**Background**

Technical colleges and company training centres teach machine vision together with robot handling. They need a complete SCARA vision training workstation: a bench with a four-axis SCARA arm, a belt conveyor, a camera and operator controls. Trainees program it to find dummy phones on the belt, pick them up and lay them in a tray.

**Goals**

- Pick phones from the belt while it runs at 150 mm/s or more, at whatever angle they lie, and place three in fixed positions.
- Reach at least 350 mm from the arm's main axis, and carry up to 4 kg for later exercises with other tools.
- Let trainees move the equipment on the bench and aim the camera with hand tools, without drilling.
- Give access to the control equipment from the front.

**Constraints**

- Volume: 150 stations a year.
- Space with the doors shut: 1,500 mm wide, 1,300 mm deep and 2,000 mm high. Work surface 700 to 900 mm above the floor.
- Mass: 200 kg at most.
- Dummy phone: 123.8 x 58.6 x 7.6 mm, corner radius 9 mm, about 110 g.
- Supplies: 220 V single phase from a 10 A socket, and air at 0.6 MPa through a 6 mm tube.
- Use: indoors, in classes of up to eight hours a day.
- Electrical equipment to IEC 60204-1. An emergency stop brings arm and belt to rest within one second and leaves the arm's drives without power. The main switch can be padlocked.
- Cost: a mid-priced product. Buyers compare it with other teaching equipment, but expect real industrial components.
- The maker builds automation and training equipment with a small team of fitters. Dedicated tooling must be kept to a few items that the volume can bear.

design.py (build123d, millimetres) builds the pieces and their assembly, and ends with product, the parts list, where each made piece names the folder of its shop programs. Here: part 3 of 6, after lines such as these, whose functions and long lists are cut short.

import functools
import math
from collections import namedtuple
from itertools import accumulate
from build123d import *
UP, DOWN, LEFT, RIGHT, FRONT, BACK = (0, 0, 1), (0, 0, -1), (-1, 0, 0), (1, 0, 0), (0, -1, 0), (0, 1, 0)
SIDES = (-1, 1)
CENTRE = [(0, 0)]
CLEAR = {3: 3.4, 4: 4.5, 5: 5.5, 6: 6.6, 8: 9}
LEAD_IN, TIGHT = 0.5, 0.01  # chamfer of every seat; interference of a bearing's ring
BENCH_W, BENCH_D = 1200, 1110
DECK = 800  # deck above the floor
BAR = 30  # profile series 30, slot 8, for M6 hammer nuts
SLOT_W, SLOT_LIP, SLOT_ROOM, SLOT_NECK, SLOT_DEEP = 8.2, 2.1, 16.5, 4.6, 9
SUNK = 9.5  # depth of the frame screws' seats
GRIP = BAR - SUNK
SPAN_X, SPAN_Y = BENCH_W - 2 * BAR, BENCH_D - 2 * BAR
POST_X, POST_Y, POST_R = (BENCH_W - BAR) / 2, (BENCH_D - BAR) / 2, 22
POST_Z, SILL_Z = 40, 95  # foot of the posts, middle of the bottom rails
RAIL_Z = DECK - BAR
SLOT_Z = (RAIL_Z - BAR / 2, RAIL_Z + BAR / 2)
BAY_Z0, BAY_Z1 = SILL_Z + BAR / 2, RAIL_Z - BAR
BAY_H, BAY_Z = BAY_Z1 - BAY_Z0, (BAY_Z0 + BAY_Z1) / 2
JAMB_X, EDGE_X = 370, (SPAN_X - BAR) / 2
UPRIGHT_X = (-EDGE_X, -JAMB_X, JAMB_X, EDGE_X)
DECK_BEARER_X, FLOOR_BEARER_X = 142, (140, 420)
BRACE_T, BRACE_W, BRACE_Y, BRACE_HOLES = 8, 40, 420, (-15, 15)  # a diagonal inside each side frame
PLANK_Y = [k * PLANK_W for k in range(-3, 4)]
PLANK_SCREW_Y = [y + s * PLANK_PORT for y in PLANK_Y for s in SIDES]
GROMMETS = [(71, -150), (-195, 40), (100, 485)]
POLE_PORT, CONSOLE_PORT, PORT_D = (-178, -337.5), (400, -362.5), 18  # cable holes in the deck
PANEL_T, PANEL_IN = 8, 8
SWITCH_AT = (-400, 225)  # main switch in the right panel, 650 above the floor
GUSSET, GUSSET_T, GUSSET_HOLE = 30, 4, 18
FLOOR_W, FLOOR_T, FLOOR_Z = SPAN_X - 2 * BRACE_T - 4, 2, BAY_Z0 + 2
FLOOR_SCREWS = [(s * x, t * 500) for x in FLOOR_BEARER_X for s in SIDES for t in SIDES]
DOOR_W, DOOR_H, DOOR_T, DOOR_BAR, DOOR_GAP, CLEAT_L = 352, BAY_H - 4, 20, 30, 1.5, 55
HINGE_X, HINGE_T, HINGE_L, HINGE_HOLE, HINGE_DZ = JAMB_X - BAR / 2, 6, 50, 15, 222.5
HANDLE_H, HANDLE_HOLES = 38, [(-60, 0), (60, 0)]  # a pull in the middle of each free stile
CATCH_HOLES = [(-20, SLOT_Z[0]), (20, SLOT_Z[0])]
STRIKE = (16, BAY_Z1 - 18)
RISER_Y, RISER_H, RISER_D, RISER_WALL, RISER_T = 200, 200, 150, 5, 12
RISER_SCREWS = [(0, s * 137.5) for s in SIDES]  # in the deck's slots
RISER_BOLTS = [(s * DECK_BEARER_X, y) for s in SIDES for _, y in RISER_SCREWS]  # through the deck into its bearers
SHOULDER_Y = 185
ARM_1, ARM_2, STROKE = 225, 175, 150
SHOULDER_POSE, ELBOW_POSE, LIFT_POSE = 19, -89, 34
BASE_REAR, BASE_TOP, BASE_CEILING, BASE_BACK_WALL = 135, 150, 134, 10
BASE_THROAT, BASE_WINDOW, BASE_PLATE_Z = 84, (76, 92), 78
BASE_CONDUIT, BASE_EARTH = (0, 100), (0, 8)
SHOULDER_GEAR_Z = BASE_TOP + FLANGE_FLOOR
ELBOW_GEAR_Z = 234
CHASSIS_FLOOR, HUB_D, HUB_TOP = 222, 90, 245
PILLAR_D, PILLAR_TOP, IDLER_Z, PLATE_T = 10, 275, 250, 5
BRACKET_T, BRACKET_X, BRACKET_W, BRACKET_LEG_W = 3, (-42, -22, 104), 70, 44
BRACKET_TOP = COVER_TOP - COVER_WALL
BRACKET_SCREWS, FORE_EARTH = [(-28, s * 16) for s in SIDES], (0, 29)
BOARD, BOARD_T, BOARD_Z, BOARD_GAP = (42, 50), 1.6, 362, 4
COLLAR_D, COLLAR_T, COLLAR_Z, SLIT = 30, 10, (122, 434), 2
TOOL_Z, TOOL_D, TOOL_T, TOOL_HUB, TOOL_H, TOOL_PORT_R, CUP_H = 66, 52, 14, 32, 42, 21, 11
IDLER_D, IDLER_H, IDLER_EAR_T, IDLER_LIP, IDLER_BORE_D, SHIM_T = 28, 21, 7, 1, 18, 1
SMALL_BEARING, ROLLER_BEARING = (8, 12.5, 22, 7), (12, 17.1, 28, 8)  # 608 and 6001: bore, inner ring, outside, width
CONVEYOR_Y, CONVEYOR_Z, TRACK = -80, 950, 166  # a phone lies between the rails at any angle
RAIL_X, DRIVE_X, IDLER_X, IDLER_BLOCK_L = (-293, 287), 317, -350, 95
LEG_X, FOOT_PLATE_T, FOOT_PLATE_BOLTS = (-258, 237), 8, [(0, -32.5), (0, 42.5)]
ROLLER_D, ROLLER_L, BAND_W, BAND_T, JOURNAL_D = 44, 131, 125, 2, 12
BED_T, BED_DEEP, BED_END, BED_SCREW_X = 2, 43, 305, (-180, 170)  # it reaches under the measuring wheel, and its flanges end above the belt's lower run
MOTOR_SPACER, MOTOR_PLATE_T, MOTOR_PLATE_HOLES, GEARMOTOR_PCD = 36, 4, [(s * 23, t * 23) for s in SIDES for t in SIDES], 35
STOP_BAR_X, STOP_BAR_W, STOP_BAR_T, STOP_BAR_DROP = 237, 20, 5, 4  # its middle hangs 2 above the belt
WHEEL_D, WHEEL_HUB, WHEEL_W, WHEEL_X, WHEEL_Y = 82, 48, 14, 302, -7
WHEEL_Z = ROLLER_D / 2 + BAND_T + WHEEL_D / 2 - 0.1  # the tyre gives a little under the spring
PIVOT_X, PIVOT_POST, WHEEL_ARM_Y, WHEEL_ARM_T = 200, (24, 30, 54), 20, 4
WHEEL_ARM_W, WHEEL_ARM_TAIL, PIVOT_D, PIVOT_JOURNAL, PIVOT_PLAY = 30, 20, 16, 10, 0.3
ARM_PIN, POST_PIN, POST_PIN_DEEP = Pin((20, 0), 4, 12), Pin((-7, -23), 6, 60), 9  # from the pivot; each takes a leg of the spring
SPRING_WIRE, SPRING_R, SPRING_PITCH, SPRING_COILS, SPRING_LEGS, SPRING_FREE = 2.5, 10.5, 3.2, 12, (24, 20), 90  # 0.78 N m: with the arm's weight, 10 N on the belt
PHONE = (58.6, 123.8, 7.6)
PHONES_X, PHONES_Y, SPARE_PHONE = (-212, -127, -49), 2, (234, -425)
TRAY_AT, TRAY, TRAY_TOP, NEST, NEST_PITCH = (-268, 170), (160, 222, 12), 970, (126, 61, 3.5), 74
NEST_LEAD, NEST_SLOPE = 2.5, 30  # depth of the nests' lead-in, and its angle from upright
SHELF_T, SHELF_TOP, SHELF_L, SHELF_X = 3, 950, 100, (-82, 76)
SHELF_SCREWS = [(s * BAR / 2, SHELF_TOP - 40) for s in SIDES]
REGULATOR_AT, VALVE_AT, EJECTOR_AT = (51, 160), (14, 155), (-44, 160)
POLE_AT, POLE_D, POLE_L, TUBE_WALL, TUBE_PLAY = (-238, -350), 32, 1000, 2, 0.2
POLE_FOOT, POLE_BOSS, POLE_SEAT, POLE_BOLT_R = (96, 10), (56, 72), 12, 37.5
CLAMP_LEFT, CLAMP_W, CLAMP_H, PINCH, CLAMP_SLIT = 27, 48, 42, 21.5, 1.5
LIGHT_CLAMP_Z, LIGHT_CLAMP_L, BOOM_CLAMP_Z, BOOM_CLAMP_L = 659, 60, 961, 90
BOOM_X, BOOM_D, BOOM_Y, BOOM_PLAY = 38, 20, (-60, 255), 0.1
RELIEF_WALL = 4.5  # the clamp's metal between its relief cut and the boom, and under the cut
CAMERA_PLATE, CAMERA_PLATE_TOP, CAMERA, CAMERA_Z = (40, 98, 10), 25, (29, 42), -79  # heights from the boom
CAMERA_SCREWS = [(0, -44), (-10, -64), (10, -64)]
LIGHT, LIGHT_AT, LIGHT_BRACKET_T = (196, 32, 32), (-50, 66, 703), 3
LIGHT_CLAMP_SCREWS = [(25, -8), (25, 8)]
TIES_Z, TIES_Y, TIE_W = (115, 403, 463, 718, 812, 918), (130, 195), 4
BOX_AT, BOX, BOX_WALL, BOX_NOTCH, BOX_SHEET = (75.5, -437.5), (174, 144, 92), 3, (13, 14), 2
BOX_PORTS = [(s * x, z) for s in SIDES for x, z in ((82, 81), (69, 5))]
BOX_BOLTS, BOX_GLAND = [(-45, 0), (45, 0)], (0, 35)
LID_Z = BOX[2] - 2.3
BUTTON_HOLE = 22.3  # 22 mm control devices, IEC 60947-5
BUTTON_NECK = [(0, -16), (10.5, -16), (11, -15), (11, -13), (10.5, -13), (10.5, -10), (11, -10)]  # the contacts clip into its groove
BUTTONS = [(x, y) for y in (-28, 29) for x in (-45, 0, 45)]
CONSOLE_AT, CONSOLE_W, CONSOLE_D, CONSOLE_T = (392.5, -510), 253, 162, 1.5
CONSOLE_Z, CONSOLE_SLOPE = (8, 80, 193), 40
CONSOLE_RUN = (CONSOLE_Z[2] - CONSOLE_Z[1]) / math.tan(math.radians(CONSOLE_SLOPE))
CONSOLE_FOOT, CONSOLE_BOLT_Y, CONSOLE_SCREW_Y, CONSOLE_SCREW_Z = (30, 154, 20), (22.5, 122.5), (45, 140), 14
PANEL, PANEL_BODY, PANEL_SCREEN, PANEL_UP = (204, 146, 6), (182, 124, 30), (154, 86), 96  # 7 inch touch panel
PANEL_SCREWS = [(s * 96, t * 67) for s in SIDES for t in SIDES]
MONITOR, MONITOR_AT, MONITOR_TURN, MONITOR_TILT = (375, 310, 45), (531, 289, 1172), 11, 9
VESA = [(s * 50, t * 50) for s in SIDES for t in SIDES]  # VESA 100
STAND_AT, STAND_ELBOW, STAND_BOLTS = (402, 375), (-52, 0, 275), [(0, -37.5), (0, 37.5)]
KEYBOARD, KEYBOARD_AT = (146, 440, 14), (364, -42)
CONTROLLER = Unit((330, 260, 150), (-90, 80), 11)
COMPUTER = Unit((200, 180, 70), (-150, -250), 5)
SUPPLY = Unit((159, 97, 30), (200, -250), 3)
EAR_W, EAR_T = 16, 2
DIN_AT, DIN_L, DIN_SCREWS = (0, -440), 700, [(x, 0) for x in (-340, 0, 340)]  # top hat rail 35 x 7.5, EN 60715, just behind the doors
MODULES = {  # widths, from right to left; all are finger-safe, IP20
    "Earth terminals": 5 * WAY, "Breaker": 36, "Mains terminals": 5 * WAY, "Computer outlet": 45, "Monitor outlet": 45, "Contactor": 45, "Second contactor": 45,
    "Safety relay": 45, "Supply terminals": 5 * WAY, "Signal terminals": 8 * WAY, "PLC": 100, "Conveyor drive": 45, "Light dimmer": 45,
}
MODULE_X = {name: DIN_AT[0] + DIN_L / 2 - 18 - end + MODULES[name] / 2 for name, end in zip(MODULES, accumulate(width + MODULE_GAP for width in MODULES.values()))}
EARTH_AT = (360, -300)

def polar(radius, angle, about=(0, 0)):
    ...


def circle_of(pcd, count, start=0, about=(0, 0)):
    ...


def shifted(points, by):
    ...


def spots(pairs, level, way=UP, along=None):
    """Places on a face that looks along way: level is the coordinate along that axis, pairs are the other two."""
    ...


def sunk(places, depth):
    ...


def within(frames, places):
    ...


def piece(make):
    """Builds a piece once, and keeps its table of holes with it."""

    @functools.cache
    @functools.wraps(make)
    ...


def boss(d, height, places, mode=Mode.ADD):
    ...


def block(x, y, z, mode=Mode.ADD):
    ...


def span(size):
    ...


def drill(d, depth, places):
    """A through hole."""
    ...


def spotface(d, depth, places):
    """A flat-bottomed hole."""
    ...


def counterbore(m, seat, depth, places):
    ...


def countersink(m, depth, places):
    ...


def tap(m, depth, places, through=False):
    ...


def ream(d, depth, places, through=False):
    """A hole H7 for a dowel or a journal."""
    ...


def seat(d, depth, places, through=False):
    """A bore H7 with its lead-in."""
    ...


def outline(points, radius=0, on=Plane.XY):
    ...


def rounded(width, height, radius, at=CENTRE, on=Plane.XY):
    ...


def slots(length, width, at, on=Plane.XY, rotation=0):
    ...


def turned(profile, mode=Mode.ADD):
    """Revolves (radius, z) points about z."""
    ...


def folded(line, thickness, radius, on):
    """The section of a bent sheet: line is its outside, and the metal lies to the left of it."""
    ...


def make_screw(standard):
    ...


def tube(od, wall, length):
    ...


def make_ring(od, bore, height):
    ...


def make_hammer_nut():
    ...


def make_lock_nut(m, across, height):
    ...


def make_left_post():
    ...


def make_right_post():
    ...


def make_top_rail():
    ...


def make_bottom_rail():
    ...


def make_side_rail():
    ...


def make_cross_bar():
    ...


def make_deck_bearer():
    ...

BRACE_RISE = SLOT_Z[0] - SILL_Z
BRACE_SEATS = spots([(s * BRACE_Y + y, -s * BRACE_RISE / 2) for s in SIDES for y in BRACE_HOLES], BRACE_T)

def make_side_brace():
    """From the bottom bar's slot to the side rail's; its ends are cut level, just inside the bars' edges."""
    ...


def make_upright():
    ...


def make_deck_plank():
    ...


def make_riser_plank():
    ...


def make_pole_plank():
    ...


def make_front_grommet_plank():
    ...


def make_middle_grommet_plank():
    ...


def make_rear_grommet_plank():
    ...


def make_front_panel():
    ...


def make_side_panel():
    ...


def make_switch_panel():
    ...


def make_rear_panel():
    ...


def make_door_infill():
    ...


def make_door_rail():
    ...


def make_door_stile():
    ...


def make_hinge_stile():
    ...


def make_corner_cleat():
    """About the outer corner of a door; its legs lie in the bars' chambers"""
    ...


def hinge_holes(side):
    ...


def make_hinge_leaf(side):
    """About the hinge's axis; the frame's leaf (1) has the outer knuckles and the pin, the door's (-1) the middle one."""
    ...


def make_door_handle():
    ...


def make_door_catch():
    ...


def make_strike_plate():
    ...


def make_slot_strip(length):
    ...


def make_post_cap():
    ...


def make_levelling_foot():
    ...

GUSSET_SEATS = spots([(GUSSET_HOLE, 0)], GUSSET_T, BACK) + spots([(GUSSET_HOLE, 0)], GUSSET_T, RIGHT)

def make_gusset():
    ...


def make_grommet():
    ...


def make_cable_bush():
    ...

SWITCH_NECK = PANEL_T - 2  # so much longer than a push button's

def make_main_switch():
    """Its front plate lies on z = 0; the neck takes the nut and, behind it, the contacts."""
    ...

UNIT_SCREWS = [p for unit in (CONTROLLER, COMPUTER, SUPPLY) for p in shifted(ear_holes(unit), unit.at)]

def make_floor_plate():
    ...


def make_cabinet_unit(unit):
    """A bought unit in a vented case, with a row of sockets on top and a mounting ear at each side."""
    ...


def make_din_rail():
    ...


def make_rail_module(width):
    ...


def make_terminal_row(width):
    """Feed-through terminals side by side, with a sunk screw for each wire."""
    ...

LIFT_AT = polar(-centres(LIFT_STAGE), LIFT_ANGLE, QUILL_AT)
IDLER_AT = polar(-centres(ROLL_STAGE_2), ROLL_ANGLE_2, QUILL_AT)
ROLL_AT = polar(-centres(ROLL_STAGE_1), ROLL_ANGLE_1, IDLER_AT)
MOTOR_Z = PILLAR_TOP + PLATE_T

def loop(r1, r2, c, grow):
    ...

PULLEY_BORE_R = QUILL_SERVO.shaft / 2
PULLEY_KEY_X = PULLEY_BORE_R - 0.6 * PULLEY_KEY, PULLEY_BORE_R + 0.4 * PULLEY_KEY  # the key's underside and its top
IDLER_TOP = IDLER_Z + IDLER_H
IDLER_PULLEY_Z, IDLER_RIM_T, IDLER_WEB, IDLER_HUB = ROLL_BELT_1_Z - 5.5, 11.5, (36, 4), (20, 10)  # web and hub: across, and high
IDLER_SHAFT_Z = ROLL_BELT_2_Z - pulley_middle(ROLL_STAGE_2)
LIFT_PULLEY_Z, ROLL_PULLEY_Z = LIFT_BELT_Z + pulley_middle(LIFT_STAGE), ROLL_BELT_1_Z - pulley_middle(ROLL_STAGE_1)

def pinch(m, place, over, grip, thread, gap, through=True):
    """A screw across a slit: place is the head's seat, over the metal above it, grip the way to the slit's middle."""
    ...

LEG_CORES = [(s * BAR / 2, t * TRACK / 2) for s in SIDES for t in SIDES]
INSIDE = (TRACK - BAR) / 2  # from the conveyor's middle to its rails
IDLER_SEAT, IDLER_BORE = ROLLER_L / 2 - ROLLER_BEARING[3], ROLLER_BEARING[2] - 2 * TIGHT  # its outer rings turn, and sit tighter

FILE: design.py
@piece
def make_gearmotor():
    """The gearbox's face is z = 0; the body lies above it."""
    with BuildPart() as motor:
        turned([(4.03, -2.5), (12.5, -2.5), (12.5, 0), (21, 0), (21, 50), (20.5, 50), (20.5, 115), (19, 117), (0, 117), (0, 20), (6, 20), (6, 9.95), (4.03, 9.95)])
        tap(4, 8, spots(circle_of(GEARMOTOR_PCD, 4), 0, DOWN))
    return motor.part


@piece
def make_gearmotor_shaft():
    with BuildPart() as shaft:
        turned([(0, -22), (4, -22), (4, 10), (5.95, 10), (5.95, 19.95), (0, 19.95)])
        block((3, 5), span(8), (-22, -6), Mode.SUBTRACT)
    return shaft.part


BED_LINE = [(INSIDE, ROLLER_D / 2 - BED_DEEP), (INSIDE, ROLLER_D / 2), (-INSIDE, ROLLER_D / 2), (-INSIDE, ROLLER_D / 2 - BED_DEEP)]
BED_SCREWS = [place for way in (FRONT, BACK) for place in spots([(x, -BAR / 2) for x in BED_SCREW_X], -way[1] * (INSIDE - BED_T), way)]


@piece
def make_slider_bed():
    with BuildPart() as bed:
        extrude(folded(BED_LINE, BED_T, BED_T, Plane.YZ.offset(RAIL_X[0])), BED_END - RAIL_X[0], dir=RIGHT)
        drill(CLEAR[6], BED_T, BED_SCREWS)
    return bed.part


@piece
def make_conveyor_belt():
    with BuildPart() as belt:
        for d, mode in ((ROLLER_D + 2 * BAND_T, Mode.ADD), (ROLLER_D, Mode.SUBTRACT)):
            extrude(slots(DRIVE_X - IDLER_X + d, d, [((DRIVE_X + IDLER_X) / 2, 0)], Plane.XZ), BAND_W / 2, both=True, mode=mode)
    return belt.part


STOP_BAR_SCREWS = [(0, s * TRACK / 2) for s in SIDES]
STOP_BAR_MIDDLE, STOP_BAR_HOLLOW = 2 * INSIDE - 4, 2 * INSIDE - 16


@piece
def make_stop_bar():
    """Its ends lie on z = 0; its middle drops between the rails, and meets a phone below the round of its edge."""
    with BuildPart() as stop:
        extrude(rounded(STOP_BAR_W, TRACK + BAR, 2), STOP_BAR_T)
        block(span(STOP_BAR_W), span(STOP_BAR_MIDDLE), (-STOP_BAR_DROP, 0))
        block(span(STOP_BAR_W), span(STOP_BAR_HOLLOW), (STOP_BAR_T - STOP_BAR_DROP, STOP_BAR_T), Mode.SUBTRACT)
        drill(CLEAR[6], STOP_BAR_T, spots(STOP_BAR_SCREWS, STOP_BAR_T))
    return stop.part


@piece
def make_encoder_post():
    w, d, h = PIVOT_POST
    pivot = (0, WHEEL_Z - BAR)
    with BuildPart() as post:
        block(span(w), span(d), (0, h))
        counterbore(6, h - 8, h, spots(CENTRE, h))
        tap(6, d / 2 - 4, spots([pivot], -d / 2, FRONT), True)
        ream(POST_PIN.d - 2 * TIGHT, POST_PIN_DEEP, spots(shifted([POST_PIN.at], pivot), -d / 2, FRONT))
    return post.part


PIVOT_L, PIVOT_GRIP = INSIDE - WHEEL_ARM_Y - WHEEL_ARM_T, WHEEL_ARM_T + PIVOT_PLAY
PIVOT_R = PIVOT_JOURNAL / 2 - 0.025
PIVOT_PROFILE = [(CLEAR[6] / 2, -PIVOT_L), (PIVOT_D / 2 - LEAD_IN, -PIVOT_L), (PIVOT_D / 2, LEAD_IN - PIVOT_L), (PIVOT_D / 2, -LEAD_IN), (PIVOT_D / 2 - LEAD_IN, 0), (PIVOT_R, 0),
                 (PIVOT_R, PIVOT_GRIP - 0.3), (PIVOT_R - 0.3, PIVOT_GRIP), (CLEAR[6] / 2, PIVOT_GRIP)]
ENCODER_SCREWS = circle_of(30, 3, 90)


@piece
def make_encoder_spacer():
    """Its shoulder is z = 0. The screw clamps the journal, which is longer than the arm is thick, so that the arm swings freely."""
    with BuildPart() as spacer:
        turned(PIVOT_PROFILE)
    return spacer.part


@piece
def make_encoder_arm():
    """About the encoder's axis."""
    reach = WHEEL_X - PIVOT_X
    with BuildPart() as arm:
        extrude(rounded(reach + WHEEL_ARM_TAIL, WHEEL_ARM_W, 3, [(-(reach + WHEEL_ARM_TAIL) / 2, 0)]), WHEEL_ARM_T)
        boss(44, WHEEL_ARM_T, spots(CENTRE, 0))
        for d, points in ((20.3, CENTRE), (CLEAR[3], ENCODER_SCREWS)):
            drill(d, WHEEL_ARM_T, spots(points, WHEEL_ARM_T))
        for d, points in ((PIVOT_JOURNAL, CENTRE), (ARM_PIN.d - 2 * TIGHT, [ARM_PIN.at])):
            ream(d, WHEEL_ARM_T, spots(shifted(points, (-reach, 0)), WHEEL_ARM_T), True)
    return arm.part


def beside(pin, distance, side):
    """The bearing of the normal of a line that passes the pivot at a distance and touches a pin."""
    return math.degrees(math.atan2(pin.at[1], pin.at[0]) + side * math.acos((distance + pin.d / 2) / math.hypot(*pin.at)))


WHEEL_LIFT = beside(POST_PIN, WHEEL_ARM_W / 2, 1) + 90  # the arm's tail then meets the post's pin
SPRING_START = beside(POST_PIN, SPRING_R + SPRING_WIRE / 2, 1)
SPRING_WRAP = 360 * SPRING_COILS + beside(ARM_PIN, SPRING_R + SPRING_WIRE / 2, -1) - SPRING_START
SPRING_H = SPRING_PITCH * SPRING_WRAP / 360
# About the pivot: where each leg leaves the coil, and the way that the wire runs there, from the post's pin to the arm's
SPRING_ENDS = [(Vector(*polar(SPRING_R, a), (s * SPRING_H - PIVOT_L) / 2), Vector(polar(1, a + 90))) for s, a in zip(SIDES, (SPRING_START, SPRING_START + SPRING_WRAP))]
SPRING_TIPS = [point + way * s * leg for (point, way), s, leg in zip(SPRING_ENDS, SIDES, SPRING_LEGS)]


@piece
def make_encoder_spring():
    start, way = SPRING_ENDS[0]
    coil = Edge.make_helix(SPRING_PITCH, SPRING_H, SPRING_R, (0, 0, start.Z)).rotate(Axis.Z, SPRING_START)
    with BuildPart() as spring:
        with BuildSketch(Plane(start, z_dir=way)):
            Circle(SPRING_WIRE / 2)
        sweep(path=coil, is_frenet=True)
        for (point, way), s, leg in zip(SPRING_ENDS, SIDES, SPRING_LEGS):
            boss(SPRING_WIRE, s * leg, [Plane(point, z_dir=way).location])
    return spring.part


ENCODER_REACH = WHEEL_ARM_Y - WHEEL_Y + WHEEL_ARM_T


@piece
def make_belt_encoder():
    """Its face is z = 0; the shaft points up."""
    with BuildPart() as encoder:
        turned([(3.03, 5), (10, 5), (10, 0), (20, 0), (20, -38), (19, -39), (0, -39), (0, -20), (12, -20), (12, -16), (3.03, -16)])
        tap(3, 7, spots(ENCODER_SCREWS, 0))
    return encoder.part


@piece
def make_encoder_shaft():
    with BuildPart() as shaft:
        turned([(0, -19.95), (11.9, -19.95), (11.9, -16.05), (3, -16.05), (3, ENCODER_REACH - 1), (0, ENCODER_REACH - 1)])
        block((2.5, 4), span(6), (8, ENCODER_REACH), Mode.SUBTRACT)
    return shaft.part


@piece
def make_wheel_hub():
    """Its front is z = 0."""
    with BuildPart() as hub:
        turned([(3, 0), (WHEEL_HUB / 2, 0), (WHEEL_HUB / 2, -WHEEL_W), (8, -WHEEL_W), (8, -WHEEL_W - 8), (3, -WHEEL_W - 8)])
        tap(3, 5.4, spots([(0, -WHEEL_W - 4)], 8, RIGHT), True)
    return hub.part


@piece
def make_wheel_tyre():
    r, R = WHEEL_HUB / 2, WHEEL_D / 2
    with BuildPart() as tyre:
        turned([(r, -1), (R - 7, -2), (R - 6, 0), (R - 1.5, 0), (R, -1.5), (R, 1.5 - WHEEL_W), (R - 1.5, -WHEEL_W), (r, -WHEEL_W)])
    return tyre.part


PHONE_GLASS = (53, 92)


@piece
def make_phone():
    with BuildPart() as phone:
        extrude(rounded(*PHONE[:2], 9), PHONE[2])
        chamfer(phone.edges().group_by(Axis.Z)[-1], 0.6)
        extrude(rounded(*PHONE_GLASS, 1, on=Plane.XY.offset(PHONE[2])), -1, mode=Mode.SUBTRACT)
        spotface(11, 0.4, spots([(0, -54)], PHONE[2]))
    return phone.part


@piece
def make_glass(size):
    with BuildPart() as glass:
        extrude(rounded(*size, 1), -1)
    return glass.part


# ================================================================ tray and air units
@piece
def make_tray():
    with BuildPart() as tray:
        extrude(rounded(*TRAY[:2], 3), -TRAY[2])
        nests = [(0, k * NEST_PITCH) for k in (-1, 0, 1)]
        extrude(rounded(*NEST[:2], 6, nests), -NEST[2], mode=Mode.SUBTRACT)
        extrude(rounded(*NEST[:2], 6, nests, Plane.XY.offset(-NEST_LEAD)), NEST_LEAD, taper=-NEST_SLOPE, mode=Mode.SUBTRACT)
        countersink(6, TRAY[2] - NEST[2], spots(LEG_CORES, -NEST[2]))
    return tray.part


SHELF_Y = (TRACK + BAR) / 2
SHELF_LINE = [(SHELF_Y + SHELF_L, SHELF_TOP), (SHELF_Y, SHELF_TOP), (SHELF_Y, SHELF_TOP - 55)]
AIR_FEET = [(0, -10), (0, 10)]
AIR_UNITS = (REGULATOR_AT, VALVE_AT, EJECTOR_AT)


@piece
def make_air_shelf():
    with BuildPart() as shelf:
        extrude(folded(SHELF_LINE, SHELF_T, SHELF_T, Plane.YZ.offset(SHELF_X[0])), SHELF_X[1] - SHELF_X[0], dir=RIGHT)
        drill(CLEAR[6], SHELF_T, spots(SHELF_SCREWS, SHELF_Y + SHELF_T, BACK))
        drill(CLEAR[4], SHELF_T, spots([p for at in AIR_UNITS for p in shifted(AIR_FEET, at)], SHELF_TOP))
    return shelf.part


@piece
def make_regulator_body():
    with BuildPart() as regulator:
        extrude(rounded(34, 34, 5), 26)
        boss(27, 10, spots(CENTRE, 26))
        tap(4, 8, spots(AIR_FEET, 0, DOWN))
    return regulator.part


@piece
def make_regulator_ring():
    with BuildPart() as ring:
        turned([(0, 36), (16, 36), (17, 38), (17, 44), (14, 48), (0, 48)])
    return ring.part


@piece
def make_regulator_knob():
    with BuildPart() as knob:
        turned([(0, 48), (14, 48), (12.5, 86), (11, 88), (0, 88)])
    return knob.part


@piece
def make_air_valve():
    with BuildPart() as valve:
        extrude(rounded(30, 44, 2), 24)
        extrude(rounded(34, 24, 3, [(-2, 0)], Plane.XY.offset(24)), 10)
        tap(4, 8, spots(AIR_FEET, 0, DOWN))
    return valve.part


@piece
def make_ejector():
    with BuildPart() as ejector:
        extrude(rounded(20, 32, 2), 10)
        boss(14, 52, spots([(0, 14)], -26, RIGHT))
        tap(4, 6, spots(AIR_FEET, 0, DOWN))
    return ejector.part

# ================================================================ camera pole
POLE_FOOT_PROFILE = [(POLE_D / 2 - TUBE_WALL, 0), (POLE_FOOT[0] / 2, 0), (POLE_FOOT[0] / 2, POLE_FOOT[1] - 1), (POLE_FOOT[0] / 2 - 1, POLE_FOOT[1]), (POLE_BOSS[0] / 2, POLE_FOOT[1]), (POLE_BOSS[0] / 2, POLE_BOSS[1] - 1),
                     (POLE_BOSS[0] / 2 - 1, POLE_BOSS[1]), (POLE_D / 2 + 0.8, POLE_BOSS[1]), ((POLE_D + TUBE_PLAY) / 2, POLE_BOSS[1] - 0.8), ((POLE_D + TUBE_PLAY) / 2, POLE_SEAT), (POLE_D / 2 - TUBE_WALL, POLE_SEAT)]
POLE_SET_SCREWS = spots([(0, 28), (0, 58)], POLE_BOSS[0] / 2, BACK)
POLE_BOLTS = circle_of(2 * POLE_BOLT_R, 2, 90)


@piece
def make_pole_foot():
    with BuildPart() as foot:
        turned(POLE_FOOT_PROFILE)
        with BuildSketch():
            for start in (-15, 75, 165, 255):
                SlotArc(Edge.make_circle(POLE_BOLT_R, start_angle=start - 35, end_angle=start + 25), CLEAR[6])
        extrude(amount=POLE_FOOT[1], mode=Mode.SUBTRACT)
        tap(6, (POLE_BOSS[0] - POLE_D) / 2 + 0.5, POLE_SET_SCREWS, True)
    return foot.part


@piece
def make_pole():
    return tube(POLE_D, TUBE_WALL, POLE_L - POLE_SEAT)


@piece
def make_pole_cap():
    r = POLE_D / 2 - TUBE_WALL + 0.02
    with BuildPart() as cap:
        turned([(0, 3), (POLE_D / 2 - 1.5, 3), (POLE_D / 2, 1.5), (POLE_D / 2, 0), (r, 0), (r, -12), (r - 1, -14), (r - 2, -14), (r - 2, 0), (0, 0)])
    return cap.part


@piece
def make_boom():
    return tube(BOOM_D, TUBE_WALL, BOOM_Y[1] - BOOM_Y[0])


PINCH_SEAT, PINCH_THREAD = 4.5, 15
POLE_PINCH = spots([(-PINCH, s * 12.5) for s in SIDES], PINCH_SEAT - CLAMP_W / 2, FRONT)
BOOM_PINCH = spots([(BOOM_X + BOOM_D / 2 + 7.5, s * 12.5) for s in SIDES], CLAMP_H / 2 - PINCH_SEAT)
RELIEF_X = BOOM_X - BOOM_D / 2 - RELIEF_WALL


def pole_clamp(length):
    block((-CLAMP_LEFT, length - CLAMP_LEFT), span(CLAMP_W), span(CLAMP_H))
    seat(POLE_D + TUBE_PLAY, CLAMP_H, spots(CENTRE, CLAMP_H / 2), True)
    block((-CLAMP_LEFT, 0), span(CLAMP_SLIT), span(CLAMP_H), Mode.SUBTRACT)
    pinch(4, POLE_PINCH, PINCH_SEAT, CLAMP_W / 2 - PINCH_SEAT, PINCH_THREAD, CLAMP_SLIT, False)


@piece
def make_light_clamp():
    with BuildPart() as clamp:
        pole_clamp(LIGHT_CLAMP_L)
        tap(4, 9, spots(LIGHT_CLAMP_SCREWS, CLAMP_W / 2, BACK))
    return clamp.part


@piece
def make_boom_clamp():
    with BuildPart() as clamp:
        pole_clamp(BOOM_CLAMP_L)
        seat(BOOM_D + BOOM_PLAY, CLAMP_W, spots([(BOOM_X, 0)], -CLAMP_W / 2, FRONT), True)
        block((RELIEF_X - CLAMP_SLIT, RELIEF_X), span(CLAMP_W), (RELIEF_WALL - CLAMP_H / 2, CLAMP_H), Mode.SUBTRACT)  # lets the jaws close; it is sawn in from the top
        block((BOOM_X, BOOM_CLAMP_L), span(CLAMP_W), span(CLAMP_SLIT), Mode.SUBTRACT)
        pinch(4, BOOM_PINCH, PINCH_SEAT, CLAMP_H / 2 - PINCH_SEAT, PINCH_THREAD, CLAMP_SLIT, False)
    return clamp.part


CAMERA_JAW = 23
CAMERA_PINCH = spots([(-15.5, CAMERA_PLATE[2] / 2)], CAMERA_PLATE[0] / 2 - PINCH_SEAT, RIGHT)


@piece
def make_camera_plate():
    """About the boom; z runs toward the front."""
    w, h, t = CAMERA_PLATE
    with BuildPart() as plate:
        extrude(rounded(w, h, 2, [(0, CAMERA_PLATE_TOP - h / 2)]), t)
        seat(BOOM_D + BOOM_PLAY, t, spots(CENTRE, t), True)
        block(span(2.5), (-CAMERA_JAW, 0), (0, t), Mode.SUBTRACT)
        extrude(slots(w - 4, 2.5, [(7, -CAMERA_JAW)]), t, mode=Mode.SUBTRACT)
        extrude(slots(12, CLEAR[3], CAMERA_SCREWS[:1], rotation=90) + slots(26, CLEAR[3], [(0, CAMERA_SCREWS[1][1])]), t, mode=Mode.SUBTRACT)
        pinch(4, CAMERA_PINCH, PINCH_SEAT, w / 2 - PINCH_SEAT, w / 2, 2.5)
    return plate.part


@piece
def make_camera():
    """The lens mount is z = 0."""
    side, length = CAMERA
    with BuildPart() as camera:
        extrude(rounded(side, side, 2), length)
        extrude(rounded(10, 14, 2, [(-7, 0), (7, 0)], Plane.XY.offset(length)), 22)
        tap(25.4, 4.5, spots(CENTRE, 0, DOWN), True)  # C mount
        tap(3, 4, spots([(x, z - CAMERA_Z) for x, z in CAMERA_SCREWS], -side / 2, FRONT))
    return camera.part


@piece
def make_lens():
    with BuildPart() as lens:
        turned([(0, 4), (12.7, 4), (12.7, 0), (14, 0), (14, -6), (15.5, -7), (15.5, -19), (14.5, -20), (15.5, -21), (15.5, -37), (14.5, -38), (12.5, -38), (11, -33), (0, -34)])
        boss(4, 6, spots([(0, -13)], 15, RIGHT) + spots([(-5, -27)], -14, FRONT))
    return lens.part


LIGHT_Z = LIGHT_AT[2] - LIGHT_CLAMP_Z
LIGHT_LINE = [(LIGHT_AT[0] - LIGHT_BRACKET_T, LIGHT_AT[1] + 20), (LIGHT_AT[0] - LIGHT_BRACKET_T, CLAMP_W / 2), (LIGHT_CLAMP_L - CLAMP_LEFT, CLAMP_W / 2)]
LIGHT_SCREWS = [(-9, 0), (9, 0)]


@piece
def make_light_bracket():
    """About the pole, at the clamp's middle."""
    with BuildPart() as bracket:
        extrude(folded(LIGHT_LINE, LIGHT_BRACKET_T, LIGHT_BRACKET_T, Plane.XY.offset(-16)), 32, dir=UP)
        block((LIGHT_AT[0] - LIGHT_BRACKET_T, LIGHT_AT[0]), (LIGHT_AT[1] - 20, LIGHT_AT[1] + 20), (0, LIGHT_Z + 23))
        drill(CLEAR[4], LIGHT_BRACKET_T, spots(LIGHT_CLAMP_SCREWS, CLAMP_W / 2 + LIGHT_BRACKET_T, BACK) + spots(shifted(LIGHT_SCREWS, (LIGHT_AT[1], LIGHT_Z)), LIGHT_AT[0] - LIGHT_BRACKET_T, LEFT))
    return bracket.part


@piece
def make_bar_light():
    length, w, h = LIGHT
    with BuildPart() as light:
        extrude(rounded(w, h, 2, on=Plane.YZ), length)
        extrude(rounded(3, 2, 0.5, [(s * w / 2, z) for s in SIDES for z in (7, 11)] + [(y, h / 2) for y in (-8, 0, 8)], Plane.YZ), length, mode=Mode.SUBTRACT)
        block((6, length - 6), span(w - 8), (-h / 2, 1.5 - h / 2), Mode.SUBTRACT)
        tap(4, 9, spots(LIGHT_SCREWS, 0, LEFT))
    return light.part


@piece
def make_cable_tie(d, bundle, apart):
    """Round a tube and the bundle of cables beside it."""
    with BuildPart() as tie:
        extrude(loop(d / 2, bundle / 2, apart, 1), TIE_W)
        block((-d / 2 - 5, -d / 2), span(5), (0, TIE_W))
        extrude(loop(d / 2, bundle / 2, apart, 0), TIE_W, mode=Mode.SUBTRACT)
    return tie.part


# ================================================================ controls
@functools.cache
def section_box():
    w, h, (nx, nz), t = BOX[0] / 2, BOX[2], BOX_NOTCH, BOX_WALL
    half = [(w - nx, 0), (w - nx, nz), (w, nz), (w, h), (w - 6, h), (w - 6, LID_Z + 0.3), (w - t, LID_Z + 0.3), (w - t, LID_Z - BOX_SHEET), (w - 9, LID_Z - BOX_SHEET), (w - 9, h - 15), (w - t, h - 17), (w - t, nz + t), (w - nx - t, nz + t), (w - nx - t, 11), (w - nx - 9, 9), (w - nx - 9, t)]
    shell = outline(half + [(-x, z) for x, z in half[::-1]])
    with BuildSketch() as section:
        add(shell)
        with Locations(*BOX_PORTS):
            Circle(1.25, mode=Mode.SUBTRACT)
    return section.sketch


@piece
def make_button_box():
    with BuildPart() as box:
        extrude(Plane.XZ * section_box(), BOX[1] / 2, both=True)
        for way in (FRONT, BACK):
            tap(3, 8, spots(BOX_PORTS, way[1] * BOX[1] / 2, way))
        drill(CLEAR[6], BOX_WALL, spots(BOX_BOLTS, BOX_WALL))
    return box.part


def box_end(cable):
    w, h, (nx, nz) = BOX[0] / 2, BOX[2], BOX_NOTCH
    half = [(w - nx, 0), (w - nx, nz), (w, nz), (w, h)]
    with BuildPart() as end:
        extrude(outline(half + [(-x, z) for x, z in half[::-1]], 1), BOX_SHEET)
        drill(CLEAR[3], BOX_SHEET, spots(BOX_PORTS, BOX_SHEET))
        if cable:
            drill(20.5, BOX_SHEET, spots([BOX_GLAND], BOX_SHEET))
    return end.part


@piece
def make_box_front():
    return box_end(False)


@piece
def make_box_back():
    return box_end(True)


@piece
def make_box_lid():
    with BuildPart() as lid:
        extrude(rounded(BOX[0] - 2 * BOX_WALL - 0.6, BOX[1] - 0.5, 1), BOX_SHEET)
        drill(BUTTON_HOLE, BOX_SHEET, spots(BUTTONS, BOX_SHEET))
    return lid.part


BEZEL_H = 11


@piece
def make_button_bezel():
    with BuildPart() as bezel:
        turned([*BUTTON_NECK, (11, 0), (14.75, 0), (14.75, BEZEL_H - 2), (13, BEZEL_H), (11.3, BEZEL_H), (11.3, 4), (0, 4)])
    return bezel.part


@piece
def make_button_cap(rise):
    with BuildPart() as cap:
        boss(22.5, rise, spots(CENTRE, 4))
        fillet(cap.edges().group_by(Axis.Z)[-1], 2)
    return cap.part


@piece
def make_mushroom():
    with BuildPart() as head:
        turned([(0, 4), (11.25, 4), (11.25, 18), (20, 22), (20, 29), (17, 32), (9, 34), (0, 34.5)])
    return head.part


@piece
def make_key_lock():
    with BuildPart() as lock:
        turned([(0, 4), (11.25, 4), (11.25, 16), (9, 19), (0, 19)])
        extrude(outline([(-4, 18), (4, 18), (4, 24), (10, 27), (10, 38), (5, 43), (-5, 43), (-10, 38), (-10, 27), (-4, 24)], 1, Plane.YZ), 1, both=True)
        drill(5, 2, spots([(0, 37)], 1, RIGHT))
    return lock.part


@piece
def make_contact_block():
    with BuildPart() as contacts:
        extrude(rounded(30, 38, 3, on=Plane.XY.offset(-10)), -36)
        turned([(0, -16), (11, -16), (11, -13), (10.5, -13), (11, -10), (0, -10)], Mode.SUBTRACT)
    return contacts.part


CONSOLE_LINE = [(CONSOLE_D, CONSOLE_Z[0]), (CONSOLE_D, CONSOLE_Z[2]), (CONSOLE_RUN, CONSOLE_Z[2]), (0, CONSOLE_Z[1]), (0, CONSOLE_Z[0])]
CONSOLE_FACE = Pos(0, 0, CONSOLE_Z[1]) * Rot(CONSOLE_SLOPE, 0, 0) * Pos(0, PANEL_UP, 0)
CONSOLE_SCREWS = [(y, CONSOLE_SCREW_Z) for y in CONSOLE_SCREW_Y]
CONSOLE_FOOT_X = CONSOLE_W / 2 - CONSOLE_T - CONSOLE_FOOT[0] / 2


@piece
def make_console_hood():
    with BuildPart() as hood:
        extrude(folded(CONSOLE_LINE, CONSOLE_T, CONSOLE_T, Plane.YZ), CONSOLE_W / 2, both=True)
        extrude(rounded(PANEL_BODY[0] + 2, PANEL_BODY[1] + 2, 3, on=Plane(CONSOLE_FACE)), -CONSOLE_T, mode=Mode.SUBTRACT)
        drill(CLEAR[3], CONSOLE_T, within([CONSOLE_FACE], spots(PANEL_SCREWS, 0)))
    return hood.part


@piece
def make_console_side():
    t, lean = CONSOLE_T, math.tan(math.radians(45 - CONSOLE_SLOPE / 2))
    with BuildPart() as side:
        extrude(outline([(CONSOLE_D - t, CONSOLE_Z[0]), (CONSOLE_D - t, CONSOLE_Z[2] - t), (CONSOLE_RUN + t * math.tan(math.radians(CONSOLE_SLOPE / 2)), CONSOLE_Z[2] - t), (t, CONSOLE_Z[1] - t * lean), (t, CONSOLE_Z[0])], t), t)
        drill(CLEAR[4], t, spots(CONSOLE_SCREWS, t))
    return side.part


@piece
def make_console_foot():
    w, length, h = CONSOLE_FOOT
    with BuildPart() as foot:
        block(span(w), (CONSOLE_D / 2 - length / 2, CONSOLE_D / 2 + length / 2), (0, h))
        counterbore(6, h - 8, h, spots([(0, y) for y in CONSOLE_BOLT_Y], h))
        tap(4, w, spots(CONSOLE_SCREWS, w / 2, RIGHT), True)
    return foot.part


@piece
def make_touch_panel():
    w, h, t = PANEL
    with BuildPart() as panel:
        extrude(rounded(w, h, 4), t)
        chamfer(panel.edges().group_by(Axis.Z)[-1], 2)
        extrude(rounded(*PANEL_BODY[:2], 3), -PANEL_BODY[2])
        extrude(rounded(w - 22, h - 26, 2, on=Plane.XY.offset(t)), -1, mode=Mode.SUBTRACT)
        extrude(rounded(*PANEL_SCREEN, 1, [(0, 3)], Plane.XY.offset(t - 1)), -1, mode=Mode.SUBTRACT)
        tap(3, 4.3, spots(PANEL_SCREWS, 0, DOWN), True)
    return panel.part


@piece
def make_monitor():
    """The screen is y = 0."""
    w, h, d = MONITOR
    with BuildPart() as monitor:
        extrude(rounded(w, h, 6, on=Plane.XZ), -18)
        extrude(rounded(w - 30, h - 30, 20, on=Plane.XZ.offset(-18)), 18 - d, taper=30)
        extrude(rounded(w - 32, h - 36, 1, [(0, 3)], Plane.XZ), -3, mode=Mode.SUBTRACT)
        tap(4, 9, spots(VESA, d, BACK))
    return monitor.part


MONITOR_PLACE = Pos(*MONITOR_AT) * Rot(0, 0, MONITOR_TURN) * Rot(MONITOR_TILT, 0, 0)
VESA_T = 3


@piece
def make_monitor_arm():
    head = Pos(-STAND_AT[0], -STAND_AT[1], -DECK) * MONITOR_PLACE * Pos(0, MONITOR[2], 0)
    hub, elbow, wrist = Vector(0, 0, 34), Vector(STAND_ELBOW), (head * Pos(0, 34, 0)).position
    with BuildPart() as arm:
        extrude(rounded(56, 100, 14), 8)
        boss(46, 28, spots(CENTRE, 8))
        for a, b in ((hub, elbow), (elbow, wrist)):
            extrude(rounded(34, 32, 8, on=Plane(a, z_dir=b - a, x_dir=(b - a).cross(Vector(BACK)))), (b - a).length)
        boss(44, 40, spots([(elbow.X, elbow.Z)], -20, BACK))
        boss(44, 52, within([head], spots(CENTRE, VESA_T, BACK)))
        extrude(rounded(116, 116, 8, on=Plane(head * spots(CENTRE, 0, BACK)[0])), VESA_T)
        drill(CLEAR[4], VESA_T, within([head], spots(VESA, VESA_T, BACK)))
        drill(CLEAR[6], 8, spots(STAND_BOLTS, 8))
    return arm.part


@piece
def make_keyboard():
    w, length, h = KEYBOARD
    with BuildPart() as keyboard:
        extrude(rounded(w, length, 6), h)
        with BuildSketch(Plane.XY.offset(h)):
            with GridLocations(20, 19, 6, 22):
                Rectangle(17, 16)
        extrude(amount=5)
    return keyboard.part


# ================================================================ where the pieces stand
Frame = namedtuple("Frame", "body place")


def frame(on, place=Location(), body=None):
    return Frame(body or on.body, on.place * place)


BENCH = Frame("bench", Location())
RISER = frame(BENCH, Pos(0, RISER_Y, DECK))
BASE = frame(BENCH, Pos(0, SHOULDER_Y, DECK + RISER_H))
REAR = frame(BASE, spots([(0, BASE_PLATE_Z)], BASE_REAR, BACK, LEFT)[0])
INNER = frame(BASE, Rot(0, 0, SHOULDER_POSE - 90), "inner arm")
FORE = frame(INNER, Pos(ARM_1, 0, 0) * Rot(0, 0, ELBOW_POSE), "forearm")
NOSE = frame(FORE, Pos(ARM_2, 0, 0))
SPLINE, SCREW_NUT, QUILL = (frame(NOSE, body=name) for name in ("spline nut", "screw nut", "quill"))
TOOL = frame(QUILL, Pos(0, 0, TOOL_Z))
FLIP = Rot(180, 0, 0)
GEAR_1, MOTOR_1 = frame(BASE, Pos(0, 0, SHOULDER_GEAR_Z)), frame(BASE, Pos(0, 0, BASE_TOP))
GEAR_2, MOTOR_2 = (frame(FORE, Pos(0, 0, z) * Rot(0, 0, 90) * FLIP) for z in (ELBOW_GEAR_Z, HUB_TOP))
OUT_1, OUT_2 = frame(INNER, Pos(0, 0, SHOULDER_GEAR_Z)), frame(INNER, Pos(ARM_1, 0, ELBOW_GEAR_Z) * FLIP)
WAVE_1, ROTOR_1 = (frame(f, body="shoulder rotor") for f in (GEAR_1, MOTOR_1))
WAVE_2, ROTOR_2 = (frame(f, body="elbow rotor") for f in (GEAR_2, MOTOR_2))
MOTOR_3, MOTOR_4 = (frame(FORE, Pos(*at, MOTOR_Z) * Rot(0, 0, 90) * FLIP) for at in (LIFT_AT, ROLL_AT))
LIFT_AXIS, ROLL_AXIS = (frame(FORE, Pos(*at, 0) * Rot(0, 0, 90), name) for at, name in ((LIFT_AT, "lift rotor"), (ROLL_AT, "roll rotor")))
IDLER_HOUSING = frame(FORE, Pos(*IDLER_AT, 0))
IDLER_AXIS = frame(IDLER_HOUSING, body="intermediate")
TOP_PANEL = frame(FORE, Pos(0, 0, BRACKET_TOP))
BOARD_SEAT = frame(FORE, spots([(0, BOARD_Z)], BRACKET_X[0] + BRACKET_T, RIGHT)[0])
CONVEYOR = frame(BENCH, Pos(0, CONVEYOR_Y, CONVEYOR_Z))
DRIVE_END_FRAME, IDLER_END_FRAME = (frame(CONVEYOR, spots([(x, 0)], 0, BACK)[0]) for x in (DRIVE_X, IDLER_X))
DRIVE_ROLLER, IDLER_ROLLER = frame(DRIVE_END_FRAME, body="drive roller"), frame(IDLER_END_FRAME, body="idler roller")
GEARMOTOR_Y = INSIDE + BAR + MOTOR_SPACER + MOTOR_PLATE_T
ENCODER = frame(CONVEYOR, spots([(WHEEL_X, WHEEL_Z)], WHEEL_ARM_Y + WHEEL_ARM_T, FRONT)[0], "encoder arm")
PIVOT = frame(ENCODER, Pos(PIVOT_X - WHEEL_X, 0, 0), BENCH.body)
WHEEL = frame(ENCODER, body="measuring wheel")
TRAY_FRAME = frame(BENCH, Pos(*TRAY_AT, 0))
POLE = frame(BENCH, Pos(*POLE_AT, DECK))
LIGHT_CLAMP, BOOM_CLAMP = frame(POLE, Pos(0, 0, LIGHT_CLAMP_Z)), frame(POLE, Pos(0, 0, BOOM_CLAMP_Z))
CAMERA_MOUNT = frame(BOOM_CLAMP, spots([(BOOM_X, 0)], BOOM_Y[1], FRONT)[0])
CAMERA_FRAME = frame(BOOM_CLAMP, Pos(BOOM_X, BOOM_Y[1] + CAMERA[0] / 2, CAMERA_Z))
BUTTON_BOX = frame(BENCH, Pos(*BOX_AT, DECK))
LID = frame(BUTTON_BOX, Pos(0, 0, LID_Z))
CONSOLE = frame(BENCH, Pos(*CONSOLE_AT, DECK))
FLOOR = frame(BENCH, Pos(0, 0, FLOOR_Z))
EARTH_POINTS = [frame(FLOOR, Pos(*EARTH_AT)), frame(FORE, Pos(*FORE_EARTH, HUB_TOP)), frame(BASE, spots([BASE_EARTH], BASE_REAR, BACK)[0])]
FRAME_EARTH = frame(BENCH, spots([(DECK_BEARER_X, 300)], RAIL_Z - 2 * BAR, DOWN, BACK)[0])
SWITCH = frame(BENCH, spots([(SWITCH_AT[0], BAY_Z + SWITCH_AT[1])], POST_X + PANEL_T / 2, RIGHT)[0])
# Both doors are alike: the left one hangs upside down. A door's frame lies on its hinge axis, on the front face.
JAMBS = [frame(BENCH, Pos(s * HINGE_X, -BENCH_D / 2, BAY_Z) * Rot(0, 90 - 90 * s, 0)) for s in SIDES]
DOORS = [frame(jamb, body=name) for jamb, name in zip(JAMBS, ("left door", "right door"))]
DOOR_EDGE = DOOR_GAP + DOOR_W - HINGE_X
HINGES = [Pos(0, -HINGE_T, s * HINGE_DZ) for s in SIDES]
STAND_UP = Rot(0, -90, 0)

Copy = namedtuple("Copy", "name body place")
copies, shapes, standards, slot_nut_names = {}, {}, {}, []


def put(name, shape, frames, places=(Location(),)):
    """The copies of one piece, at each place in each frame."""
    frames = [frames] if isinstance(frames, Frame) else frames
    have, shapes[name] = copies.setdefault(name, []), shape
    new = [Copy(f"{name}-{len(have) + k + 1}", f.body, f.place * p) for k, (f, p) in enumerate((f, p) for f in frames for p in places)]
    have += new
    return [shape.moved(c.place) for c in new]


def screws(name, standard, frames, places):
    standards[name] = standard
    return put(name, make_screw(standard), frames, places)


def slot_nuts(name, frames, seats, grip):
    slot_nut_names.append(name)
    return put(name, make_hammer_nut(), frames, sunk(seats, grip + SLOT_LIP))


def at(*point):
    return [Pos(*point)]


def both(places):
    """As given, and turned half round about the bench's middle."""
    return within([Rot(0, 0, 0), Rot(0, 0, 180)], places)


GUSSETS = [Pos(x * SPAN_X / 2, y * SPAN_Y / 2, z) * Rot(0, 0, a) for z in (SILL_Z, SLOT_Z[0]) for x, y, a in ((-1, -1, 0), (1, -1, 90), (1, 1, 180), (-1, 1, 270))]
POSTS = [Pos(x * POST_X, y * POST_Y, POST_Z) * Rot(0, 0, a) for x, y, a in ((-1, -1, 180), (1, 1, 0), (1, -1, 270), (-1, 1, 90))]
FLOOR_SEATS = spots(FLOOR_SCREWS, 0, UP, BACK)
CATCH_SEATS = spots(CATCH_HOLES, 4 - SPAN_Y / 2, BACK)
JAMB_SEATS = within(HINGES, hinge_holes(1))
FOOT_PLATES = [frame(BENCH, Pos(x, y, DECK)) for x, y in ((LEG_X[0], CONVEYOR_Y), (LEG_X[1], CONVEYOR_Y), TRAY_AT)]
FOOT_PLATE_SEATS = spots(FOOT_PLATE_BOLTS, FOOT_PLATE_T)
BRACES = both(spots([(0, SILL_Z + BRACE_RISE / 2)], -SPAN_X / 2, RIGHT))
HANDLE = spots([(DOOR_EDGE - DOOR_W + DOOR_BAR / 2, 0)], 0, FRONT, UP)
RISER_SEATS, RISER_BOLT_SEATS = spots(RISER_SCREWS, RISER_T), spots(RISER_BOLTS, RISER_T, UP, BACK)
POLE_SEATS = spots(POLE_BOLTS, POLE_FOOT[1] + 1.6)
BOX_SEATS = spots(BOX_BOLTS, BOX_WALL)
CONSOLE_SEATS = spots([(s * CONSOLE_FOOT_X, y) for s in SIDES for y in CONSOLE_BOLT_Y], 8)
STAND_SEATS = spots(shifted(STAND_BOLTS, STAND_AT), DECK + 8)
STOP_BAR_SEATS = spots(shifted(STOP_BAR_SCREWS, (STOP_BAR_X, 0)), BAR + STOP_BAR_T)
POST_SEAT = spots([(PIVOT_X, TRACK / 2)], BAR + 8)
SHELF_SEATS = spots(SHELF_SCREWS, SHELF_Y + SHELF_T, BACK, UP)
BOX_ENDS = spots(CENTRE, -BOX[1] / 2, FRONT) + spots(CENTRE, BOX[1] / 2, BACK, LEFT)
PHONES = [Pos(x, CONVEYOR_Y + PHONES_Y, CONVEYOR_Z + ROLLER_D / 2 + BAND_T) for x in PHONES_X] + at(*SPARE_PHONE, DECK)
IDLER_BEARINGS = spots(CENTRE, IDLER_Z + IDLER_LIP) + spots(CENTRE, IDLER_TOP - SMALL_BEARING[3])
DRIVE_BEARINGS = spots(CENTRE, -INSIDE, DOWN) + spots(CENTRE, INSIDE)
ROLLER_BEARINGS = spots(CENTRE, -IDLER_SEAT, DOWN) + spots(CENTRE, IDLER_SEAT)
COLLARS = [Pos(0, 0, z) * Rot(0, 0, 90) for z in COLLAR_Z]
Y_PIECE = Plane((52, 0, 462), z_dir=(1, 0, 0.25), x_dir=(-0.25, 0, 1)).location
LOOP_TIE_AT = Plane((40, -2, 116.5), z_dir=(63, -4, 22), x_dir=(-22, 0, 63)).location
TUBE_TIE_AT = Plane((220, 19, 446), z_dir=(33, -10, 20), x_dir=(0, 2, 1)).location
JAMB_STRIP = HINGE_DZ - HINGE_L / 2, BAY_H / 2 - HINGE_DZ - HINGE_L / 2
SMALL_PULLEY, INTERMEDIATE_PULLEY = (frame(IDLER_AXIS, Pos(0, 0, z)) for z in (IDLER_SHAFT_Z, IDLER_PULLEY_Z))
ROLL_PULLEY, LIFT_PULLEY = frame(ROLL_AXIS, Pos(0, 0, ROLL_PULLEY_Z)), frame(LIFT_AXIS, spots(CENTRE, LIFT_PULLEY_Z, DOWN)[0])
ON_KEY, ON_FLAT = [(r + 5, PULLEY_BORE_R + 5) for r in (PULLEY_KEY_X[1], PULLEY_BORE_R - 0.5)]  # the outer ends of a hub's two set screws


def set_screw(z, flat, length):
    return spots([(0, z)], flat + length, RIGHT)


def on_rail(name):
    return put(name, (make_terminal_row if "terminals" in name else make_rail_module)(MODULES[name]), FLOOR, at(MODULE_X[name], DIN_AT[1]))


if __name__ == "__main__":
    assembly = Compound(children=[
        *put("Left post", make_left_post(), BENCH, POSTS[:2]),  # Left post
        *put("Right post", make_right_post(), BENCH, POSTS[2:]),  # Right post
        *put("Top rail", make_top_rail(), BENCH, both(at(0, -POST_Y, RAIL_Z))),  # Top rail
        *put("Bottom rail", make_bottom_rail(), BENCH, both(at(0, -POST_Y, SILL_Z))),  # Bottom rail
        *put("Side rail", make_side_rail(), BENCH, both([Pos(POST_X, 0, RAIL_Z) * Rot(0, 0, 90)])),  # Side rail
        *put("Cross bar", make_cross_bar(), BENCH, [Pos(s * x, 0, SILL_Z) * Rot(0, 0, 90) for x in (POST_X, *FLOOR_BEARER_X) for s in SIDES]),  # Cross bar
        *put("Deck bearer", make_deck_bearer(), BENCH, [Pos(s * DECK_BEARER_X, 0, RAIL_Z - BAR) * Rot(0, 0, 90) for s in SIDES]),  # Deck bearer
        *put("Upright", make_upright(), BENCH, [Pos(x, -POST_Y, BAY_Z) * STAND_UP for x in UPRIGHT_X]),  # Upright
        *screws("Post screw", "ISO4762 M6x30", BENCH, both([p for way in (LEFT, RIGHT) for p in spots([(-POST_Y, z) for z in (SILL_Z, *SLOT_Z)], way[0] * (SPAN_X / 2 + GRIP), way)])),  # Post screw
        *screws("Bearer screw", "ISO4762 M6x35", BENCH, both(spots([(s * x, z) for x, z in (*[(x, SILL_Z) for x in FLOOR_BEARER_X], (DECK_BEARER_X, SLOT_Z[0])) for s in SIDES], -SPAN_Y / 2 - GRIP, FRONT))),  # Bearer screw
        *screws("Upright top screw", "ISO4762 M6x65", BENCH, spots([(x, -POST_Y) for x in UPRIGHT_X], DECK - SUNK)),  # Upright top screw
        *screws("Upright bottom screw", "ISO4762 M6x35", BENCH, spots([(x, -POST_Y) for x in UPRIGHT_X], BAY_Z0 - GRIP, DOWN)),  # Upright bottom screw
        *put("Gusset", make_gusset(), BENCH, GUSSETS),  # Gusset
        *screws("Gusset screw", "ISO4762 M6x12", BENCH, within(GUSSETS, GUSSET_SEATS)),  # Gusset screw
        *slot_nuts("Gusset nut", BENCH, within(GUSSETS, GUSSET_SEATS), GUSSET_T),  # Gusset nut
        *put("Side brace", make_side_brace(), BENCH, BRACES),  # Side brace
        *screws("Brace screw", "ISO4762 M6x16", BENCH, within(BRACES, BRACE_SEATS)),  # Brace screw
        *slot_nuts("Brace nut", BENCH, within(BRACES, BRACE_SEATS), BRACE_T),  # Brace nut
        *put("Deck plank", make_deck_plank(), BENCH, spots([(0, PLANK_Y[k]) for k in (0, 4)], SLOT_Z[1])),  # Deck plank
        *put("Pole plank", make_pole_plank(), BENCH, at(0, PLANK_Y[1], SLOT_Z[1])),  # Pole plank
        *put("Front grommet plank", make_front_grommet_plank(), BENCH, at(0, PLANK_Y[2], SLOT_Z[1])),  # Front grommet plank
        *put("Middle grommet plank", make_middle_grommet_plank(), BENCH, at(0, PLANK_Y[3], SLOT_Z[1])),  # Middle grommet plank
        *put("Riser plank", make_riser_plank(), BENCH, at(0, PLANK_Y[5], SLOT_Z[1])),  # Riser plank
        *put("Rear grommet plank", make_rear_grommet_plank(), BENCH, at(0, PLANK_Y[6], SLOT_Z[1])),  # Rear grommet plank
        *screws("Plank screw", "ISO4762 M6x35", BENCH, both(spots([(y, SLOT_Z[1]) for y in PLANK_SCREW_Y], SPAN_X / 2 + GRIP, RIGHT))),  # Plank screw
        *put("Grommet", make_grommet(), BENCH, spots(GROMMETS, DECK)),  # Grommet
        *put("Cable bush", make_cable_bush(), BENCH, spots([POLE_PORT, CONSOLE_PORT], DECK)),  # Cable bush
        *put("Front panel", make_front_panel(), BENCH, spots([(s * (JAMB_X + EDGE_X) / 2, BAY_Z) for s in SIDES], PANEL_T / 2 - POST_Y, FRONT)),  # Front panel
        *put("Side panel", make_side_panel(), BENCH, spots([(0, BAY_Z)], -POST_X - PANEL_T / 2, RIGHT)),  # Side panel
        *put("Switch panel", make_switch_panel(), BENCH, spots([(0, BAY_Z)], POST_X - PANEL_T / 2, RIGHT)),  # Switch panel
        *put("Main switch", make_main_switch(), SWITCH),  # Main switch
        *put("Main switch nut", make_lock_nut(22, 26, 5), SWITCH, at(0, 0, -PANEL_T)),  # Main switch nut
        *put("Main switch contacts", make_contact_block(), SWITCH, at(0, 0, -SWITCH_NECK)),  # Main switch contacts
        *put("Rear panel", make_rear_panel(), BENCH, spots([(0, BAY_Z)], POST_Y + PANEL_T / 2, FRONT)),  # Rear panel
        *put("Post cap", make_post_cap(), BENCH, within(POSTS, at(0, 0, DECK - POST_Z))),  # Post cap
        *put("Levelling foot", make_levelling_foot(), BENCH, within(POSTS, at(0, 0, -POST_Z))),  # Levelling foot
        *put("Long strip", make_slot_strip(SPAN_X), BENCH, spots([(0, z) for z in (SILL_Z, *SLOT_Z)], -BENCH_D / 2, FRONT) + spots([(0, s * POST_Y) for s in SIDES], DECK)),  # Long strip
        *put("Side strip", make_slot_strip(SPAN_Y), BENCH, spots([(s * POST_X, 0) for s in SIDES], DECK, UP, BACK)),  # Side strip
        *put("Upright strip", make_slot_strip(BAY_H), BENCH, spots([(s * EDGE_X, BAY_Z) for s in SIDES], -BENCH_D / 2, FRONT, UP)),  # Upright strip
        *put("Jamb strip", make_slot_strip(2 * JAMB_STRIP[0]), JAMBS, spots([(BAR / 2, 0)], 0, FRONT, UP)),  # Jamb strip
        *put("Short strip", make_slot_strip(JAMB_STRIP[1]), JAMBS, spots([(BAR / 2, s * (BAY_H - JAMB_STRIP[1]) / 2) for s in SIDES], 0, FRONT, UP)),  # Short strip

        *put("Door rail", make_door_rail(), DOORS, [Pos(DOOR_EDGE - DOOR_W / 2, 0, s * DOOR_H / 2) * Rot(0, 90 + 90 * s, 0) for s in SIDES]),  # Door rail
        *put("Door stile", make_door_stile(), DOORS, [Pos(DOOR_EDGE - DOOR_W, 0, 0) * Rot(0, 90, 0)]),  # Door stile
        *put("Hinge stile", make_hinge_stile(), DOORS, [Pos(DOOR_EDGE, 0, 0) * Rot(0, -90, 0)]),  # Hinge stile
        *put("Corner cleat", make_corner_cleat(), DOORS, [Pos(DOOR_EDGE - k * DOOR_W, 0, s * DOOR_H / 2) * Rot(0, a, 0) for k, s, a in ((0, -1, 270), (0, 1, 180), (1, -1, 0), (1, 1, 90))]),  # Corner cleat
        *put("Door infill", make_door_infill(), DOORS, spots([(DOOR_EDGE - DOOR_W / 2, 0)], PANEL_T, FRONT)),  # Door infill
        *put("Door handle", make_door_handle(), DOORS, HANDLE),  # Door handle
        *screws("Handle screw", "ISO7380 M6x30", DOORS, within(HANDLE, spots(HANDLE_HOLES, -DOOR_T, DOWN))),  # Handle screw
        *put("Frame leaf", make_hinge_leaf(1), JAMBS, HINGES),  # Frame leaf
        *put("Door leaf", make_hinge_leaf(-1), DOORS, HINGES),  # Door leaf
        *screws("Jamb screw", "ISO10642 M6x14", JAMBS, JAMB_SEATS),  # Jamb screw
        *slot_nuts("Jamb nut", JAMBS, JAMB_SEATS, HINGE_T),  # Jamb nut
        *screws("Door screw", "ISO10642 M5x12", DOORS, within(HINGES, hinge_holes(-1))),  # Door screw
        *put("Strike plate", make_strike_plate(), frame(BENCH, body="left door"), spots([(-STRIKE[0], STRIKE[1])], DOOR_T - BENCH_D / 2, BACK)),  # Strike plate
        *put("Strike plate", make_strike_plate(), frame(BENCH, body="right door"), spots([STRIKE], DOOR_T - BENCH_D / 2, BACK)),  # Strike plate
        *put("Door catch", make_door_catch(), BENCH, at(0, -SPAN_Y / 2, SLOT_Z[0])),  # Door catch
        *screws("Catch screw", "ISO4762 M6x12", BENCH, CATCH_SEATS),  # Catch screw
        *slot_nuts("Catch nut", BENCH, CATCH_SEATS, 4),  # Catch nut
        *put("Floor plate", make_floor_plate(), FLOOR, at(0, 0, -FLOOR_T)),  # Floor plate
        *screws("Floor screw", "ISO4762 M6x10", FLOOR, FLOOR_SEATS),  # Floor screw
        *slot_nuts("Floor nut", FLOOR, FLOOR_SEATS, FLOOR_T),  # Floor nut
        *put("Robot controller", make_cabinet_unit(CONTROLLER), FLOOR, at(*CONTROLLER.at)),  # Robot controller
        *put("Vision computer", make_cabinet_unit(COMPUTER), FLOOR, at(*COMPUTER.at)),  # Vision computer
        *put("Power supply", make_cabinet_unit(SUPPLY), FLOOR, at(*SUPPLY.at)),  # Power supply
        *screws("Unit screw", "ISO4762 M4x8", FLOOR, spots(UNIT_SCREWS, EAR_T)),  # Unit screw
        *put("DIN rail", make_din_rail(), FLOOR, at(*DIN_AT)),  # DIN rail
        *screws("DIN rail screw", "ISO4762 M4x8", FLOOR, spots(shifted(DIN_SCREWS, DIN_AT), 1)),  # DIN rail screw
        *put("Earth washer", make_ring(8, 4.3, 0.8), EARTH_POINTS),  # Earth washer
        *put("Earth tag", make_ring(9, 4.3, 1), EARTH_POINTS, at(0, 0, 0.8)),  # Earth tag
        *screws("Earth screw", "ISO4762 M4x8", EARTH_POINTS, at(0, 0, 1.8)),  # Earth screw
